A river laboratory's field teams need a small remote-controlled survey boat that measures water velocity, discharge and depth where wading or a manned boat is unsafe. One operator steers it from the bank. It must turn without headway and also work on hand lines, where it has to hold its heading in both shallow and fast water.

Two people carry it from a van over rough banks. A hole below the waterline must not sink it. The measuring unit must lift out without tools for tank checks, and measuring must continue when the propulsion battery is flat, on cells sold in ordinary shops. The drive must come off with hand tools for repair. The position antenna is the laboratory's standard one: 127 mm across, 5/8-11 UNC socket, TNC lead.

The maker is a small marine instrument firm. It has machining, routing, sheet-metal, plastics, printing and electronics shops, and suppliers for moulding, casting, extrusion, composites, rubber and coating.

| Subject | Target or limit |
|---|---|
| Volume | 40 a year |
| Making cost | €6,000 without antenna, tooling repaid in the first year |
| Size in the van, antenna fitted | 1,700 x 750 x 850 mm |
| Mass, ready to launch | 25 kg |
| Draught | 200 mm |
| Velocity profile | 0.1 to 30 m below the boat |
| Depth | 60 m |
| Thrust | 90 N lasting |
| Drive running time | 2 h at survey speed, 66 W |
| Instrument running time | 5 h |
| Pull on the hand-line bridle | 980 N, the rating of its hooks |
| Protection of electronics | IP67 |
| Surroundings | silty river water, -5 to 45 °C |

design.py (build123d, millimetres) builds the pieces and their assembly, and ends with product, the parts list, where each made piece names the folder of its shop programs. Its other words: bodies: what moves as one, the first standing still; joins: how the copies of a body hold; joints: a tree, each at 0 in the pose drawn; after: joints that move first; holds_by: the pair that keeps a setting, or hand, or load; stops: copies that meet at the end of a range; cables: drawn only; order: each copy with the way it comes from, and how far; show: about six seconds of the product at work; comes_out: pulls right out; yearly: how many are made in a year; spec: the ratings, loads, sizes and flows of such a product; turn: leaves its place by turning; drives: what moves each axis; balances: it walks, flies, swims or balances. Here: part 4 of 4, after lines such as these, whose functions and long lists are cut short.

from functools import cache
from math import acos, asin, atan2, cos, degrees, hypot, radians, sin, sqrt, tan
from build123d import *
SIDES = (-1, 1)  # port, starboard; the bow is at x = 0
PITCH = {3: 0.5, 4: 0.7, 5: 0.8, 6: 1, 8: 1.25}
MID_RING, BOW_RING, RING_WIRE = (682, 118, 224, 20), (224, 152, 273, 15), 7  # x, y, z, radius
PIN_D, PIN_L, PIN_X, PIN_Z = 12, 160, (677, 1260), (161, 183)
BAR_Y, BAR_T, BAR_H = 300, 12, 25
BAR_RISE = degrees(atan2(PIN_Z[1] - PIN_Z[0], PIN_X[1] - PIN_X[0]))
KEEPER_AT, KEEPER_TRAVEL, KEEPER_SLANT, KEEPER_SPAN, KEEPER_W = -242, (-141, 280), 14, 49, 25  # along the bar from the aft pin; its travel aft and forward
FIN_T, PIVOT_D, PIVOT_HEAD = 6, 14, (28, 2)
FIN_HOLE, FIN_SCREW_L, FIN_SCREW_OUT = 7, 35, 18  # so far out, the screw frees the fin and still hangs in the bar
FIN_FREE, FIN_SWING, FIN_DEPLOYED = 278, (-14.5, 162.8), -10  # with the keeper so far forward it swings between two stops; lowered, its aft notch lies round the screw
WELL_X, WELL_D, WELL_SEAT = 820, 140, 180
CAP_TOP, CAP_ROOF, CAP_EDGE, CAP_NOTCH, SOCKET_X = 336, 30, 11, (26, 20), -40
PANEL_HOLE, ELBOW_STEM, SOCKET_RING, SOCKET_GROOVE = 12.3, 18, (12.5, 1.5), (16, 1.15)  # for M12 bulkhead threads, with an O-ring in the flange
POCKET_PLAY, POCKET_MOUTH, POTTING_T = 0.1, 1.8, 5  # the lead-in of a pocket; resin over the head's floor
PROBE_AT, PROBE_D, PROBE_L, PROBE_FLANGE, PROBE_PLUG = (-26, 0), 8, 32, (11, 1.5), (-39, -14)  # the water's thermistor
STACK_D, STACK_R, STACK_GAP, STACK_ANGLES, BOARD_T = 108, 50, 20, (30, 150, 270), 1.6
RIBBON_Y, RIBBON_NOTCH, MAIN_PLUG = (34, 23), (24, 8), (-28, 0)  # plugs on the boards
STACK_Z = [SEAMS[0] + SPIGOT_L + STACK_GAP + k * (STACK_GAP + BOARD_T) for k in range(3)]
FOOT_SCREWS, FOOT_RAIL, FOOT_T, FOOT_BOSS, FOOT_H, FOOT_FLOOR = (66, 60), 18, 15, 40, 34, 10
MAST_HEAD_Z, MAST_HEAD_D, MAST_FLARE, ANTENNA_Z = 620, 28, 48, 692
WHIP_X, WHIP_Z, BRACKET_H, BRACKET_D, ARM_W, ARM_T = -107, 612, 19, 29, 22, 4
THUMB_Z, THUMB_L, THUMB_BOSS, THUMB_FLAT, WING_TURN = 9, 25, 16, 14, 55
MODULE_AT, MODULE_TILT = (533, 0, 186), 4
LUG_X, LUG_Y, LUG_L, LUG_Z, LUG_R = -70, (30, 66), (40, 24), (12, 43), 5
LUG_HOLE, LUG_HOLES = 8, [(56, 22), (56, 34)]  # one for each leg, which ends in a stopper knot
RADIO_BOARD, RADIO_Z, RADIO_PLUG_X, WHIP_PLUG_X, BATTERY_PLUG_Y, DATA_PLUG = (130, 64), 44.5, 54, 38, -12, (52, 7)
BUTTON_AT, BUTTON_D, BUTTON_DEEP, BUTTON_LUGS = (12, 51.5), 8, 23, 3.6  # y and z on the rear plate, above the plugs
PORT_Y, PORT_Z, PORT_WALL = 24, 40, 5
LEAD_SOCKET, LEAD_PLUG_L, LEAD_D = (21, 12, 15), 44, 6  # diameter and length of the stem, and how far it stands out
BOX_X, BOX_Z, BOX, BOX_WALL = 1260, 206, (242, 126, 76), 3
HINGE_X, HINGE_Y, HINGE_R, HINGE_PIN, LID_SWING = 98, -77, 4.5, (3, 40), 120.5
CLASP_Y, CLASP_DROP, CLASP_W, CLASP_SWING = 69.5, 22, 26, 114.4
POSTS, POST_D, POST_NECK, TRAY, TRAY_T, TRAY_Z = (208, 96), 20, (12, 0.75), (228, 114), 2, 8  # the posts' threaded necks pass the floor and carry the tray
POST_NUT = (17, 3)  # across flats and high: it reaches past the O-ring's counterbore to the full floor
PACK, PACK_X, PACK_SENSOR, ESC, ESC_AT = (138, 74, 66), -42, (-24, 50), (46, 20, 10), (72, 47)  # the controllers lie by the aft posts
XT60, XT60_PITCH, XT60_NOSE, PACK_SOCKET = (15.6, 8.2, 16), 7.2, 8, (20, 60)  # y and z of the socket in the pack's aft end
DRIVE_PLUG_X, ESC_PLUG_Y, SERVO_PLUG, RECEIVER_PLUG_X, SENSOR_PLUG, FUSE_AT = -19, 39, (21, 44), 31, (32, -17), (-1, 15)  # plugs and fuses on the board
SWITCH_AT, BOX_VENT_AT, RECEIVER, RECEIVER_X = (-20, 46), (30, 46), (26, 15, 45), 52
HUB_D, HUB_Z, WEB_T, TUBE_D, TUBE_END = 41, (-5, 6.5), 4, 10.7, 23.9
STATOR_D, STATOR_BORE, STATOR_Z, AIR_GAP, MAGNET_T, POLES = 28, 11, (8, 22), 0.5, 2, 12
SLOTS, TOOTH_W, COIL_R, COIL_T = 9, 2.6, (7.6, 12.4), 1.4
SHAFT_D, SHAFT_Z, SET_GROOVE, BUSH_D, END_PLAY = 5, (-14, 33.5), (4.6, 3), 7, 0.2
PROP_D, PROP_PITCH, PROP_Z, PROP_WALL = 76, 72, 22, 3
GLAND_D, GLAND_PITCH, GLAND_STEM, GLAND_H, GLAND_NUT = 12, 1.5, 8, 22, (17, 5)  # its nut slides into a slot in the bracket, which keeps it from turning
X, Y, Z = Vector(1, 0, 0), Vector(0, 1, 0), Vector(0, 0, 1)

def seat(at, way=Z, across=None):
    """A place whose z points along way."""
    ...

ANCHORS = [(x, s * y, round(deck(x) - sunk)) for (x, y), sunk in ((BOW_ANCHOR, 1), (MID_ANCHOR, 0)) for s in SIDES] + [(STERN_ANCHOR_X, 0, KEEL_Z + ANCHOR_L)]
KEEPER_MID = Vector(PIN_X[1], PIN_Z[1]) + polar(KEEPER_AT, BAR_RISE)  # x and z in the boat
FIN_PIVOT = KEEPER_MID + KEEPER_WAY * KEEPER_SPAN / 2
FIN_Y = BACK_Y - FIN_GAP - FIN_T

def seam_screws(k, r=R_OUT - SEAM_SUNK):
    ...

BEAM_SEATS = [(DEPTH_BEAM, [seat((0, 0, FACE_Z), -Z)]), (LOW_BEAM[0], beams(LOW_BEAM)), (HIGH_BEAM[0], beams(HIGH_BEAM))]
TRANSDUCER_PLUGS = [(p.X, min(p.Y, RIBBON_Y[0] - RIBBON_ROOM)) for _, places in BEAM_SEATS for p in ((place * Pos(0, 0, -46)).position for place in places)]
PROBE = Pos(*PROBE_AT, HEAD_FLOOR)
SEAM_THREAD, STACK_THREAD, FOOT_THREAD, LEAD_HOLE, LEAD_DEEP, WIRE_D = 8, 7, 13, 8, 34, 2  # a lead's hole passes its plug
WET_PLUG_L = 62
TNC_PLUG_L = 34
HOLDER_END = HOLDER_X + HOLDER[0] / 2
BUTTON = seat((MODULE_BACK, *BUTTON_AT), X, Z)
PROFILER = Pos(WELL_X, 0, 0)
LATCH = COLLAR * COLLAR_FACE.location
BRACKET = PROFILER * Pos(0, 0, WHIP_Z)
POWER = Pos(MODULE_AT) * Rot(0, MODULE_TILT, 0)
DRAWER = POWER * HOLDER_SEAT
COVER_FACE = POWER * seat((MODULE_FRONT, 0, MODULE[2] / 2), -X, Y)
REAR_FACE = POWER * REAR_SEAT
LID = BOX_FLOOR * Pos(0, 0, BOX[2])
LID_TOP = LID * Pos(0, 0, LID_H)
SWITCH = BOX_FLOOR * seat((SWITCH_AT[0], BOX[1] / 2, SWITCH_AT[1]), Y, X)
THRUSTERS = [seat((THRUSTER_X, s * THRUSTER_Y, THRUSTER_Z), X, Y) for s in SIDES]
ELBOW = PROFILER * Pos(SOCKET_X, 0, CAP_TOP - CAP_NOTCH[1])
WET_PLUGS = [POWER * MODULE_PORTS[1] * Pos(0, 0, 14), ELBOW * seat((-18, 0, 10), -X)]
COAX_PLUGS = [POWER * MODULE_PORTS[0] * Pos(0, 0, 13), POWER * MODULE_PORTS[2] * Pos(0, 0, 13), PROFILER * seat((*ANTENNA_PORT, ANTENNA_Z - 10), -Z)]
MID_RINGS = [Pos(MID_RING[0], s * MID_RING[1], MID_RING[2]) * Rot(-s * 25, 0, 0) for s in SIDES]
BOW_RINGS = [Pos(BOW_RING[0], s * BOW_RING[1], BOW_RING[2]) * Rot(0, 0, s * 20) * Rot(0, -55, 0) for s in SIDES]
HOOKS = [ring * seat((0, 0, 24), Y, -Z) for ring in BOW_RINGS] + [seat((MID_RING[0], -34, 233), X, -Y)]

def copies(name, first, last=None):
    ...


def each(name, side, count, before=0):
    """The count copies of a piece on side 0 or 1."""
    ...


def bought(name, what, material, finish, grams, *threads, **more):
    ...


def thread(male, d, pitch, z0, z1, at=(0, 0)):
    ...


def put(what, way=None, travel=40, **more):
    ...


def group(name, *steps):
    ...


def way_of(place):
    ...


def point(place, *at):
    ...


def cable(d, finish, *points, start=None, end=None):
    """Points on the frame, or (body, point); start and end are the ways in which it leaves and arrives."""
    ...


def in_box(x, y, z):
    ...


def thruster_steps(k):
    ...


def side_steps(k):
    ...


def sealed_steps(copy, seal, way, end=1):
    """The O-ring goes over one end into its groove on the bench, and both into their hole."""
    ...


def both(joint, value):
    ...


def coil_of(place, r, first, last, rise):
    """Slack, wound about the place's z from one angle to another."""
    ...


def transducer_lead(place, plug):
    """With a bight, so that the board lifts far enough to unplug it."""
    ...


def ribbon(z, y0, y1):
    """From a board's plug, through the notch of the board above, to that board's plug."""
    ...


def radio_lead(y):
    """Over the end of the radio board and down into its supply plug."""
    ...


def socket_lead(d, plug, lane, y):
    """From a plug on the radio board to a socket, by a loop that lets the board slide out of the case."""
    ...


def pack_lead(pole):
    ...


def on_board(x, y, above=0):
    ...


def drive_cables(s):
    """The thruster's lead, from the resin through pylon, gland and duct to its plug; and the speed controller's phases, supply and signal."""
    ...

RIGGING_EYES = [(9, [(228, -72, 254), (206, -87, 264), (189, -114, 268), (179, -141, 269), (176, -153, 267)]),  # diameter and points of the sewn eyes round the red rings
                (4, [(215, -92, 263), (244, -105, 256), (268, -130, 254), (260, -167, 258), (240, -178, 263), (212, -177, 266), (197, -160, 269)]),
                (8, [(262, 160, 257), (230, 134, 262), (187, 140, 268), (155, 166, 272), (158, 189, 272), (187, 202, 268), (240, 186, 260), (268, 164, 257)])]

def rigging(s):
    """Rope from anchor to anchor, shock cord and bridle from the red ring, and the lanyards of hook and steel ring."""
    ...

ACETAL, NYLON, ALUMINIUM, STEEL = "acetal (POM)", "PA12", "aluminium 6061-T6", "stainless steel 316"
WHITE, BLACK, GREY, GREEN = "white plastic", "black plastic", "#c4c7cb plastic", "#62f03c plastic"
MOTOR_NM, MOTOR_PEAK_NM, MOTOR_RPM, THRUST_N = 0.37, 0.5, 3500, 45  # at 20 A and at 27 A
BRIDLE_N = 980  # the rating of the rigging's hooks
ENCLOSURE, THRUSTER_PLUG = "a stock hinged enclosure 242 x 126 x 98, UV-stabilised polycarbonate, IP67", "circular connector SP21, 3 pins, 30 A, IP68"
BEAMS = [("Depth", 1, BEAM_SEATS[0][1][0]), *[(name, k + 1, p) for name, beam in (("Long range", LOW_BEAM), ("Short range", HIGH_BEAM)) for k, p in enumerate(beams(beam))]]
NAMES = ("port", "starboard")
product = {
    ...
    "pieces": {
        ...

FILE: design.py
        **bought("Panel nut", "panel nut M12 x 0.75, 14 across flats", "brass", "nickel", 1.1, thread(False, 12, 0.75, 0, 3)),
        **bought("Post nut", f"panel nut M12 x 0.75, {POST_NUT[0]} across flats", "brass", "nickel", 3.5, thread(False, *POST_NECK, 0, POST_NUT[1])),
        **bought("Light pipe", "panel light pipe 5 x 21, lens 8", "PC", "clear", 0.6), **bought("Vent", "self-adhesive membrane vent 9 on a polyester carrier, IP68", "PET", "#8c9094 plastic", 0.05),
        **bought("Cell holder", "battery holder 16 x AA in series, 24 V, with pull tab and leads", "PP", BLACK, 48),
        **bought("Module strap", "hook-and-loop strap 25 x 380", "fabric", BLACK, 12), **bought("Battery strap", "hook-and-loop strap 25 x 330", "fabric", BLACK, 10),
        **bought("Thruster socket", f"panel socket of a {THRUSTER_PLUG}", "PA6", BLACK, 14, thread(True, LEAD_SOCKET[0], 1, 0, -LEAD_SOCKET[1]), thread(True, 20, 1.5, LEAD_SOCKET[2], 4)),
        **bought("Thruster plug", f"cable plug of a {THRUSTER_PLUG}", "PA6", BLACK, 24, thread(False, 20, 1.5, 0, -9)),
        **bought("Thruster socket nut", "panel nut M21 x 1, 26 across flats, nylon", "PA6", BLACK, 1.1, thread(False, LEAD_SOCKET[0], 1, 0, 4)),
        **bought("Gland nut", "lock nut M12 x 1.5 for a cable gland, 17 across flats, nylon", "PA6", BLACK, 0.8, thread(False, GLAND_D, GLAND_PITCH, 0, GLAND_NUT[1])),
        **bought("Main switch", "sealed toggle switch M12, on-off, 80 A 24 V DC on two poles in parallel", "PA6", BLACK, 40, thread(True, 12, 0.75, -BOX_WALL, 6)), **bought("Switch boot", "sealing boot with nut M12 x 0.75, IP67", "silicone", "black rubber", 5, thread(False, 12, 0.75, 0, 7)),
        **bought("Battery pack", "lithium-ion battery 14.8 V 15.6 Ah, 60 A, cells and protection board rated for discharge at 75 C, with XT60 socket and a lead from its thermistor", "PVC", "#2a5ca8 plastic", 1150),
        **bought("Battery plug", "XT60 cable plug, 2 pins, 60 A", "PA6", "#e8c020 plastic", 4),
        **bought("Speed controller", "brushless speed controller 30 A, 7 to 26 V, reversible, sensorless field-oriented, with phase shunts, settable phase current limit, stall trip and thermal cut-back", ALUMINIUM, BLACK, 28),
        **bought("Receiver", "radio control receiver 2.4 GHz, 5 V 0.3 W, with dipole", "ABS", BLACK, 28),
        **bought("Motor stator", "stator lamination stack 2814, nine teeth, epoxy coated", "electrical steel M270-35A", "#2e7d4f paint", 36),
        **bought("Stator coil", "coil of enamelled copper wire 0.63, 12 turns, 16 V 20 A, class 200", "copper", "copper", 1.3),
        **bought("Rotor magnet", "neodymium arc magnet 33 x 29 x 14, 24 degrees, epoxy coated", "neodymium", "blackened steel", 1.4),
        **bought("Bush", "flanged plain bush 5 x 7 x 5, flange 11 with water grooves, bearing-grade PEEK for running under water", "PEEK", "dark grey plastic", 0.2),
        **bought("Shaft collar", "shaft collar 5 x 11 x 6, tapped M3", STEEL, "stainless steel", 3.4, {"male": False, "d": 3, "pitch": 0.5, "from": [0, -5.5, 0], "to": [0, -SHAFT_D / 2, 0]}),
    },
    "bodies": {
        "frame": ["Hull core-1"],
        **{f"{side} propeller": [f"{side.title()} propeller-1", *each("Rotor can", k, 1), *each("Rotor magnet", k, POLES), *each("Motor shaft", k, 1), *each("Shaft clip", k, 1), *each("Thrust washer", k, 2), *each("Shaft collar", k, 1),
                                 *each("Set screw, thread lock", k, 1), *each("Propeller screw, thread lock", k, 2)] for k, side in enumerate(NAMES)},
        **{f"{side} keeper": [f"{side.title()} keeper plate-1", *each("Keeper back", k, 1), *each("Keeper washer", k, 2), *each("Keeper screw, thread lock", k, 1), *each("Pivot screw, thread lock", k, 1),
                              *each("Pivot nut", k, 1), *each("Disc spring", k, 1), *each("Fin washer", k, 1), *each("Friction ring", k, 1)] for k, side in enumerate(NAMES)},
        **{f"{side} {name.lower()}": each(name, k, 1) for name in ("Fin", "Fin screw") for k, side in enumerate(NAMES)},
        "whip bracket": ["Whip bracket-1", "Whip-1", "Whip nut-1"],
        "thumb screw": ["Bracket thumb screw-1", "Wing nut-1"],
        "lid": ["Box lid-1", "Receiver-1", "Cowl gasket-1", "Cowl-1", *copies("Cowl nut", 1, 5), *copies("Cowl screw", 1, 5)],
        "fore latch": ["Lid latch-1"], "aft latch": ["Lid latch-2"],
    },
    "joins": [
        *[[c, "Hull core-1", "glue"] for c in ["Bottom skin-1", "Bow bumper-1", "Well liner-1", "Module cradle-1", "Black chafe pad-1", *copies("Green chafe pad", 1, 3), *copies("Side pin", 1, 2), *copies("Handle sleeve", 1, 4)]],
        *[[f"Anchor pin-{k}", f"Deck anchor-{k}", "press"] for k in range(1, 6)],
        *[[c, f"Side bar-{k + 1}", "press"] for k in (0, 1) for c in each("Stop pin", k, 2) + each("Clamp pad", k, 1)],
        ["Clamp collar-1", "Well liner-1", "clamp"], ["Well liner-1", "Profiler housing-1", "clamp"],  # the draw latch, not a screw, shuts the collar on the liner's fingers
        *[[c, "Head potting-1", "glue"] for c in ["Thermistor-1", *[f"{name} transducer-{k}" for name, k, _ in BEAMS]]],  # the resin is keyed into the head by its splayed lead holes
        ["Mast plug-1", "Mast tube-1", "glue"], ["Mast head-1", "Mast tube-1", "glue"],
        *[[c, "Cell holder-1", "snap"] for c in copies("Cell", 1, 16)], *[[c, "Module case-1", "glue"] for c in ["Vent-1", *copies("Light pipe", 1, 2)]],
        *[[c, "Module case-1", "press"] for c in copies("Insert", 1, 6)],  # all inserts are knurled and melted in
        # the straps close by hook and loop
        *[[c, other, "tie"] for c in copies("Module strap", 1, 2) for other in ("Module case-1", "Module cradle-1")], ["Battery strap-1", "Battery pack-1", "tie"], ["Battery strap-1", "Tray-1", "tie"],
        *[[c, "Float core-1", "glue"] for c in ["Float deck-1", "Mounting plate-1", *copies("Side pad", 1, 2)]],
        *[[c, "Mounting plate-1", "stake"] for c in copies("Rivet nut", 1, 4)], *[[c, "Tray-1", "glue"] for c in copies("Speed controller", 1, 2)],  # the controllers lie on heat-conducting tape
        ["Battery plug-1", "Battery pack-1", "press"],  # it pulls out by hand
        ["Vent-2", "Box base-1", "glue"], ["Lid gasket-1", "Box base-1", "glue"], ["Receiver-1", "Box lid-1", "glue"], *[[c, "Box base-1", "press"] for c in copies("Hinge pin", 1, 4)],
        *[[c, f"{host}-{k + 1}", how] for k in (0, 1) for host, how, parts in (
            ("Nozzle", "press", each("Insert", k, 4, 6)), ("Stator base", "press", each("Insert", k, 2, 14) + each("Bush", k, 2)), ("Stator base", "glue", each("Motor stator", k, 1) + each("Stator potting", k, 1)),
            ("Motor stator", "glue", each("Stator coil", k, SLOTS)), ("Rotor can", "glue", each("Rotor magnet", k, POLES)), ("Rotor can", "press", each("Motor shaft", k, 1))) for c in parts],
    ],
    "joints": [
        *[{"name": f"{side} propeller", "type": "hinge", "on": "frame", "moves": f"{side} propeller", "at": point(t, 0, 0, PROP_Z), "axis": X * -s} for side, s, t in zip(NAMES, SIDES, THRUSTERS)],
        *[{"name": f"{side} keeper", "type": "slide", "on": "frame", "moves": f"{side} keeper", "at": [KEEPER_MID.X, s * (BAR_Y + BAR_T / 2), KEEPER_MID.Y], "axis": [-cos(radians(BAR_RISE)), 0, -sin(radians(BAR_RISE))],
           "range": list(KEEPER_TRAVEL), "after": {f"{side} fin screw": 360 * FIN_SCREW_OUT}, "holds_by": [f"Friction ring-{k + 1}", f"Side bar-{k + 1}"]} for k, (side, s) in enumerate(zip(NAMES, SIDES))],
        *[{"name": f"{side} fin", "type": "hinge", "on": f"{side} keeper", "moves": f"{side} fin", "at": [FIN_PIVOT.X, s * (FIN_Y + FIN_T / 2), FIN_PIVOT.Y], "axis": -Y, "range": list(FIN_SWING),
           "after": {f"{side} fin screw": 360 * FIN_SCREW_OUT, f"{side} keeper": FIN_FREE}, "holds_by": [f"Fin washer-{k + 1}", f"Fin-{k + 1}"]} for k, (side, s) in enumerate(zip(NAMES, SIDES))],
        *[{"name": f"{side} fin screw", "type": "screw", "on": "frame", "moves": f"{side} fin screw", "at": [PIN_X[1], s * (FIN_Y - 5), PIN_Z[1]], "axis": Y * s, "pitch": PITCH[6],
           "range": [0, 360 * FIN_SCREW_OUT], "comes_out": True} for side, s in zip(NAMES, SIDES)],
        {"name": "whip bracket", "type": "turn-slide", "on": "frame", "moves": "whip bracket", "at": point(BRACKET, 0, 0, -THUMB_Z), "axis": Z,
         "range": {"slide": [CAP_TOP + FOOT_H + BRACKET_H - WHIP_Z, MAST_HEAD_Z - WHIP_Z], "turn": [-180, 180]}, "after": {"thumb screw": 360}, "holds_by": ["Bracket thumb screw-1", "Mast tube-1"]},
        {"name": "thumb screw", "type": "screw", "on": "whip bracket", "moves": "thumb screw", "at": point(BRACKET, THUMB_BOSS - 3, 0, -THUMB_Z), "axis": X, "pitch": PITCH[4], "range": [0, 11 * 360], "comes_out": True},
        {"name": "lid", "type": "hinge", "on": "frame", "moves": "lid", "at": point(LID, 0, HINGE_Y, 0), "axis": X, "range": [0, LID_SWING], "after": {"fore latch": 60, "aft latch": 60}, "holds_by": "hand"},
        *[{"name": f"{end} latch", "type": "hinge", "on": "frame", "moves": f"{end} latch", "at": point(LID, s * HINGE_X, CLASP_Y, -CLASP_DROP), "axis": -X, "range": [0, CLASP_SWING],
           "holds_by": [f"Lid latch-{k + 1}", "Box lid-1"]} for k, (end, s) in enumerate(zip(("fore", "aft"), SIDES))],
    ],
    "stops": [
        *[{"joint": f"{side} keeper", "at": at, "between": [f"Keeper back-{k + 1}", pin]} for k, side in enumerate(NAMES) for at, pin in zip(KEEPER_TRAVEL, each("Stop pin", k, 2))],
        *[{"joint": f"{side} fin", "at": at, "between": [f"Fin-{k + 1}", f"Bar spacer-{k + 1}"]} for k, side in enumerate(NAMES) for at in FIN_SWING],
        {"joint": "lid", "at": LID_SWING, "between": ["Cowl-1", "Float deck-1"]},
    ],
    "drives": [{"joint": f"{side} propeller", "by": [f"Motor stator-{k + 1}", f"Rotor can-{k + 1}"], "rated": MOTOR_NM, "peak": MOTOR_PEAK_NM, "speed": 6 * MOTOR_RPM, "brake": False} for k, side in enumerate(NAMES)],
    "balances": True,
    # Drive rail, 14.8 V, built for 40 A lasting and 54 A peak; both motors at their rated point draw 27 A. Battery pack and plug (60 A), 6 mm2 through the main switch (80 A) to the drive board,
    # where each thruster has a 30 A fuse and a shunt of its own; a 2.5 mm2 pair to each speed controller, and three phases in 1.5 mm2 through a 30 A plug to each stator.
    # Each speed controller measures its motor's phase current and holds it to 20 A, and to 27 A for five seconds; under 500 rpm at that limit it stops after a second, until the stick returns to neutral.
    # Control rail, 5 V 0.1 A, fused ahead of the thrusters' fuses: the board's controller and the receiver. The controller sends a servo pulse to each speed controller, and neutral if the link is lost;
    # its shunts count what the pack gives, and by the pack's thermistor it eases both drives from 70 C, down to a third at 74 C.
    # The main switch cuts both drives. The motors are sensorless and have no brake.
    # Cell rail, 24 V 0.25 A, spent at 18 V: sixteen cells in series, power button, fuse on the radio board.
    # Profiler rail, 15 V 0.3 A from the radio board: eight-core cable with RS232 to the main board, ribbons to controller and transceiver, a pair to each transducer and to the thermistor.
    # Radio and satellite receiver, 3.3 V from the radio board: a coaxial lead each to the whip and the antenna.
    "cables": [
        cable(7, "black rubber", point(WET_PLUGS[0], 0, 0, WET_PLUG_L), (720, -10, 211), (746, -58, 204), (800, -92, 205), (864, -100, 208), (920, -96, 209), (972, -70, 201), (992, -12, 192), (978, 50, 199), (936, 112, 211), (880, 138, 211),
              (800, 128, 222), (720, 108, 246), (645, 88, 262), (618, 46, 292), (648, 7, 318), point(WET_PLUGS[1], 0, 0, WET_PLUG_L), start=way_of(WET_PLUGS[0]), end=X),
        cable(4, "black rubber", ("whip bracket", point(BRACKET, WHIP_X, 0, -13)), (720, -14, 550), (742, -38, 484), (781, -60, 432), (812, -72, 383), (821, -76, 336), (809, -78, 290), (779, -72, 254), (742, -52, 232), (705, -29, 216),
              point(COAX_PLUGS[0], 0, 0, TNC_PLUG_L), start=-Z, end=-way_of(COAX_PLUGS[0])),
        cable(4, "black rubber", point(COAX_PLUGS[2], 0, 0, TNC_PLUG_L), (799, 30, 560), (806, 32, 480), (808, 46, 400), (800, 68, 340), (778, 72, 275), (745, 55, 236), (706, 28, 217),
              point(COAX_PLUGS[1], 0, 0, TNC_PLUG_L), start=-Z, end=-way_of(COAX_PLUGS[1])),
        *map(transducer_lead, [place for _, places in BEAM_SEATS for place in places], TRANSDUCER_PLUGS),
        cable(WIRE_D, "white plastic", *[point(PROFILER * PROBE, *p) for p in ((0, 0, PROBE_FLANGE[1]), (0, 0, POTTING_T + 2), (6, -4, 15), (6, -11, 25), (-5, -14, 33))],
              *[point(PROFILER, *PROBE_PLUG, STACK_Z[0] - down) for down in (8, 0)], start=Z, end=Z),
        ribbon(STACK_Z[0], RIBBON_Y[0], RIBBON_Y[0]), ribbon(STACK_Z[1], RIBBON_Y[1], RIBBON_Y[0]),
        cable(4, "grey plastic", point(PROFILER, *MAIN_PLUG, STACK_Z[2] + BOARD_T), (WELL_X - 28, 0, 228), *coil_of(PROFILER * Pos(0, 0, 248), 30, 225, 495, 22), (WELL_X - 38, 4, 281),
              point(ELBOW, 0, 0, -ELBOW_STEM), start=Z, end=Z),
        cable(1.6, "red plastic", point(DRAWER, HOLDER_END, 3, 26), *coil_of(POWER * seat((51, 3, 23), Y, Z), 11, 0, 675, 5), point(POWER, 57, 11, 36), point(POWER, 62, 12, 47),
              point(POWER * BUTTON, -BUTTON_LUGS / 2, 0, -BUTTON_DEEP), start=X, end=X),
        cable(1.6, "red plastic", point(POWER * BUTTON, BUTTON_LUGS / 2, 0, -BUTTON_DEEP), point(POWER, 59, 14, 50), *coil_of(POWER * seat((52, 16, 22), Y, X), 13, -90, -360, 4), point(POWER, 63, 12, 36),
              *radio_lead(BATTERY_PLUG_Y + 1), start=-X, end=-Z),
        cable(1.6, "black plastic", point(DRAWER, HOLDER_END, -21, 26), *coil_of(POWER * seat((52, -21, 24), Y, X), 13, 135, -360, 4), *radio_lead(BATTERY_PLUG_Y - 1), start=X, end=-Z),
        socket_lead(1.8, (WHIP_PLUG_X, -PORT_Y), -29, -PORT_Y), socket_lead(3, DATA_PLUG, -5, 0), socket_lead(1.8, (RADIO_PLUG_X, PORT_Y), 29, PORT_Y),
        *[c for s in SIDES for c in drive_cables(s)],
        cable(5.2, "red plastic", *pack_lead(1), in_box(57, 30, 68), in_box(52, 46, 76), in_box(30, 51, 77), in_box(4, 52, 72), in_box(-14, 52, 60), point(SWITCH, 6, -10.5, -11), start=X, end=-Z),
        cable(5.2, "red plastic", point(SWITCH, -6, -10.5, -11), in_box(-24, 50, 64), in_box(-4, 42, 78), in_box(40, 14, 77), on_board(DRIVE_PLUG_X + 2, 2, 28), on_board(DRIVE_PLUG_X + XT60_PITCH / 2, 0), start=Z, end=-Z),

        cable(5.2, "black plastic", *pack_lead(-1), in_box(64, 14, 63), in_box(76, 0, 70), in_box(68, -14, 72), in_box(54, -9, 64), on_board(DRIVE_PLUG_X - XT60_PITCH / 2, 0, 15),
              on_board(DRIVE_PLUG_X - XT60_PITCH / 2, 0), start=X, end=-Z),
        cable(2, "grey plastic", in_box(PACK_X + PACK[0] / 2, *PACK_SENSOR), in_box(42, -27, 57), in_box(70, -28, 58), in_box(98, -21, 55), on_board(*SENSOR_PLUG, 12), on_board(*SENSOR_PLUG), start=X, end=-Z),
        cable(2.5, "white plastic", on_board(RECEIVER_PLUG_X, 0), in_box(106, 10, 58), in_box(98, 38, 70), in_box(74, 40, 78), in_box(72, 16, 80), in_box(92, -10, 76), in_box(92, -38, 72), in_box(62, -50, 72), in_box(34, -28, 73),
              ("lid", point(LID_TOP, RECEIVER_X - 30, 0, -8)), ("lid", point(LID_TOP, RECEIVER_X - 30, 0, 10)), ("lid", point(LID_TOP, RECEIVER_X - RECEIVER[0] / 2, 0, 24)), start=Z, end=X),
        *[c for s in SIDES for c in rigging(s)],
        *[cable(d, "black plastic", *points) for d, points in RIGGING_EYES],
        cable(4, "#b8c850 plastic", *coil_of(seat((698, -131, 228), (16, -19, -12)), 4.5, 0, 1080, 14)),
        cable(10, "black plastic", point(MID_RINGS[1], 0, -MID_RING[3] - 3.5, 0), (MID_RING[0], 40, 234), point(HOOKS[2], -12.5, 0, 0)),
        cable(3, "black plastic", *[point(HOOKS[2], x, 0, z) for x, z in ((-22, 3), (-10, 4.5), (-5.5, 0), (-10, -4.5), (-22, -3))]),
        cable(3, "#b8c850 plastic", *[point(HOOKS[2], x, 0, z) for x, z in ((35, -4), (30.5, 0), (35, 4.5), (48, 2))], point(MID_RINGS[0], 0, MID_RING[3], -6), point(MID_RINGS[0], 2, 6, -4),
              point(MID_RINGS[0], 7, -3, 4), point(MID_RINGS[0], 18, -11, 9), Vector(ANCHORS[2]) + Vector(-12, 6, 10), Vector(ANCHORS[2]) + Z * -3),
    ],
    "order": [
        put("Hull core-1"),
        *[step for k in range(1, 6) for step in (group(f"anchor {k}", put(f"Deck anchor-{k}"), put(f"Anchor pin-{k}", Y, 40)), put(f"@anchor {k}", Z, 80))],
        put(copies("Backing washer", 1, 4) + copies("Handle sleeve", 1, 4), -Z, 95), put(copies("Hull screw", 1, 4), -Z, 50),
        put("Bottom skin-1", (0.83, 0, -0.56), 300), put("Bow bumper-1", -X, 120),
        put([*copies("Green chafe pad", 1, 3), "Black chafe pad-1", "Module cradle-1"], Z, 60), put("Well liner-1", Z, 100),
        group("collar", put("Clamp collar-1"), put(["Draw latch-1", "Latch catch-1"], way_of(LATCH), 20), put(copies("Latch screw", 1, 4), way_of(LATCH), 25)), put("@collar", Z, 40),
        put(copies("Handle", 1, 2), Z), put(copies("Handle washer", 1, 4), Z), put(copies("Pan screw", 1, 4), Z),
        group("drive module", put("Float core-1"), put("Float deck-1", Z), *[put(f"Side pad-{k + 1}", Y * s) for k, s in enumerate(SIDES)],
              group("plate", put("Mounting plate-1"), put(copies("Rivet nut", 1, 4), -Z, 15)), put("@plate", -Z),
              group("box", put("Box base-1"), put("Vent-2", Y, 10), put(copies("Thruster socket", 1, 2), -Z, 15), put(copies("Thruster socket nut", 1, 2), Z, 80),
                    put(copies("Post seal", 1, 4), -Z, 10), put(copies("Box post", 1, 4), -Z, 15), put(copies("Post nut", 1, 4), Z, 80),
                    group("tray", put("Tray-1"), put(copies("Speed controller", 1, 2) + copies("Drive standoff", 1, 4), Z)), put("@tray", Z, 90), put(copies("Tray screw", 1, 4), Z, 100),
                    put("Main switch-1", path=[[0, -10, 0], [0, 0, 70]]), put("Switch boot-1", Y), put("Battery pack-1", Z, 90), put("Battery strap-1", in_place="wound"), put("Lid gasket-1", Z)),
              put("@box", Z, 120), put(copies("Plate screw, thread lock", 1, 4), -Z), *thruster_steps(0), *thruster_steps(1), put("Drive board-1", Z, 60), put(copies("Small screw", 4, 7), Z, 60),
              put("Battery plug-1", path=[[10, 0, 0], [0, 0, 30]]), put(copies("Thruster plug", 1, 2), -Z, 95),
              group("lid", put("Box lid-1"), put("Receiver-1", Z, 20), put("Cowl gasket-1", Z, 160), put("Cowl-1", Z, 160), put(copies("Cowl screw", 1, 5), Z, 20), put(copies("Cowl nut", 1, 5), -Z, 25)),
              put("@lid", Z, 30), put(copies("Lid latch", 1, 2), Y, 20), put(["Hinge pin-1", "Hinge pin-3"], -X, 45), put(["Hinge pin-2", "Hinge pin-4"], X, 45)),
        put("@drive module", X, 380), put(copies("Lobe washer", 1, 2), Z, 80), put("Cross rod-1", Y, 2 * BAR_Y), put("Hull screw-5", -Z), *side_steps(0), *side_steps(1),
        group("profiler", put("Profiler head-1"), *[step for name, k, p in BEAMS for step in sealed_steps(f"{name} transducer-{k}", f"{name} seal-{k}", way_of(p))],
              group("thermistor", put("Thermistor-1"), put("Thermistor seal-1", -Z, 30)), put("@thermistor", Z, 65), put("Head potting-1", in_place="poured"),
              put("O-ring-1", Z, 15), *[step for k, name in enumerate(("Transceiver board", "Acoustic controller board", "Main board")) for step in (put(each("Stack standoff", k, 3), Z, 15), put(f"{name}-1", Z, 15))],
              put(copies("Small screw", 1, 3), Z, 15), put("Profiler housing-1", Z, 110), put("O-ring-2", Z, 15),
              group("cap", put("Profiler cap-1"), *sealed_steps("Elbow socket-1", "Socket seal-2", Z, -1), put("Socket nut-2", -Z, 80)), put("@cap", Z, 40),
              *[put(f"Seam screw-{n + 1}", way_of(p), 20) for n, p in enumerate(seam_screws(0) + seam_screws(1))]),
        put("@profiler", Z, 170),
        group("mast", put("Mast tube-1"), put("Mast plug-1", -Z, 30), put("Mast foot-1", -Z, 30), put("Countersunk screw, thread lock-3", -Z, 30),
              group("bracket", put("Whip bracket-1"), put("Whip-1", Z, 20), put("Whip nut-1", -Z, 15)), put("@bracket", Z, 70),
              group("thumb screw", put("Bracket thumb screw-1"), put("Wing nut-1", -X, 20)), put("@thumb screw", X, 20), put("Mast head-1", Z, 40)),
        put("@mast", Z), put(copies("Foot screw", 1, 4), Z), put(["Antenna base-1", "Antenna radome-1"], Z),
        group("power module", put("Module case-1"), put(copies("Insert", 1, 2), way_of(COVER_FACE), 10),
              put(copies("Insert", 3, 6), way_of(REAR_FACE), 15), put("Rear gasket-1", way_of(REAR_FACE), 10),
              group("rear plate", put("Rear plate-1"), *sealed_steps("Wet-mate socket-1", "Socket seal-1", way_of(REAR_FACE), -1), put([*copies("Coax socket", 1, 2), "Power button-1"], way_of(REAR_FACE), 30),
                    put(["Button nut-1", *copies("Panel nut", 1, 2), "Socket nut-1"], -way_of(REAR_FACE), 25)),
              put("@rear plate", way_of(REAR_FACE), 30), put(copies("Rear screw", 1, 4), way_of(REAR_FACE), 20),
              put("Vent-1", -Y, 10), put(copies("Light pipe", 1, 2), way_of(POWER), 25), put("Radio board-1", way_of(COVER_FACE), 140),
              put("Module gasket-1", way_of(COVER_FACE), 10)),
        put("@power module", Z, 80), put(copies("Module strap", 1, 2), in_place="wound"),
        group("cells", put("Cell holder-1"), put(copies("Cell", 1, 8), -way_of(DRAWER), 20), put(copies("Cell", 9, 16), way_of(DRAWER), 20)), put("@cells", -DRAWER.x_axis.direction, 135),
        put("Module cover-1", way_of(COVER_FACE), 10), put(copies("Cover thumb screw", 1, 2), way_of(COVER_FACE), 12),
        *[put(f"{name}-{k + 1}", way_of(p), 12) for name, places in (("Wet-mate plug", WET_PLUGS), ("Coax plug", COAX_PLUGS)) for k, p in enumerate(places)],
        # rings and hooks are clipped and tied to the cords, which alone hold them
        put(copies("Steel ring", 1, 2) + copies("Red ring", 1, 2), Z), *[put(f"Snap hook-{k + 1}", way_of(p)) for k, p in enumerate(BOW_RINGS)], put("Snap hook-3", Z),
        put(copies("Rope lashing", 1, 2), in_place="wound"),
    ],
    "show": [
        {"move": {**both("fin screw", 360 * FIN_SCREW_OUT), "fore latch": 90, "aft latch": 90, "thumb screw": 360}, "seconds": 0.6},
        {"move": {**both("keeper", FIN_FREE), **both("fin", 90), "lid": 80, "whip bracket.slide": -80}, "seconds": 1},
        {"move": {**both("fin", 0), "lid": 0, "whip bracket.slide": 0}, "seconds": 0.8},
        {"move": {**both("keeper", 0), **both("fin", FIN_DEPLOYED), "fore latch": 0, "aft latch": 0, "thumb screw": 0}, "seconds": 0.7},
        {"move": both("fin screw", 0), "seconds": 0.5},
        {"move": both("propeller", 1440), "seconds": 1.8, "steady": True},
        {"move": {"port propeller": 2520, "starboard propeller": 360}, "seconds": 1.4, "steady": True},
    ],
    # Volts, watts and hours are the drive's at survey speed; the instruments run six hours on their own cells
    "spec": {"grams": 19500, "size": [1527, 647, 757], "volts": 14.8, "watts": 66, "run_hours": 2, "ip": 67, "use": "boat, outdoor, wet", "celsius": [-5, 45], "rpm": MOTOR_RPM,
             "loads": [{"on": f"Stator base-{k + 1}", "newtons": THRUST_N, "way": -X, "at": point(t, 0, 0, TUBE_END)} for k, t in enumerate(THRUSTERS)]
             + [{"on": "Module cradle-1", "newtons": BRIDLE_N, "way": -X, "at": Vector(MODULE_AT) + Vector(LUG_X, LUG_HOLES[0][0], sum(z for _, z in LUG_HOLES) / 2)}]},
}
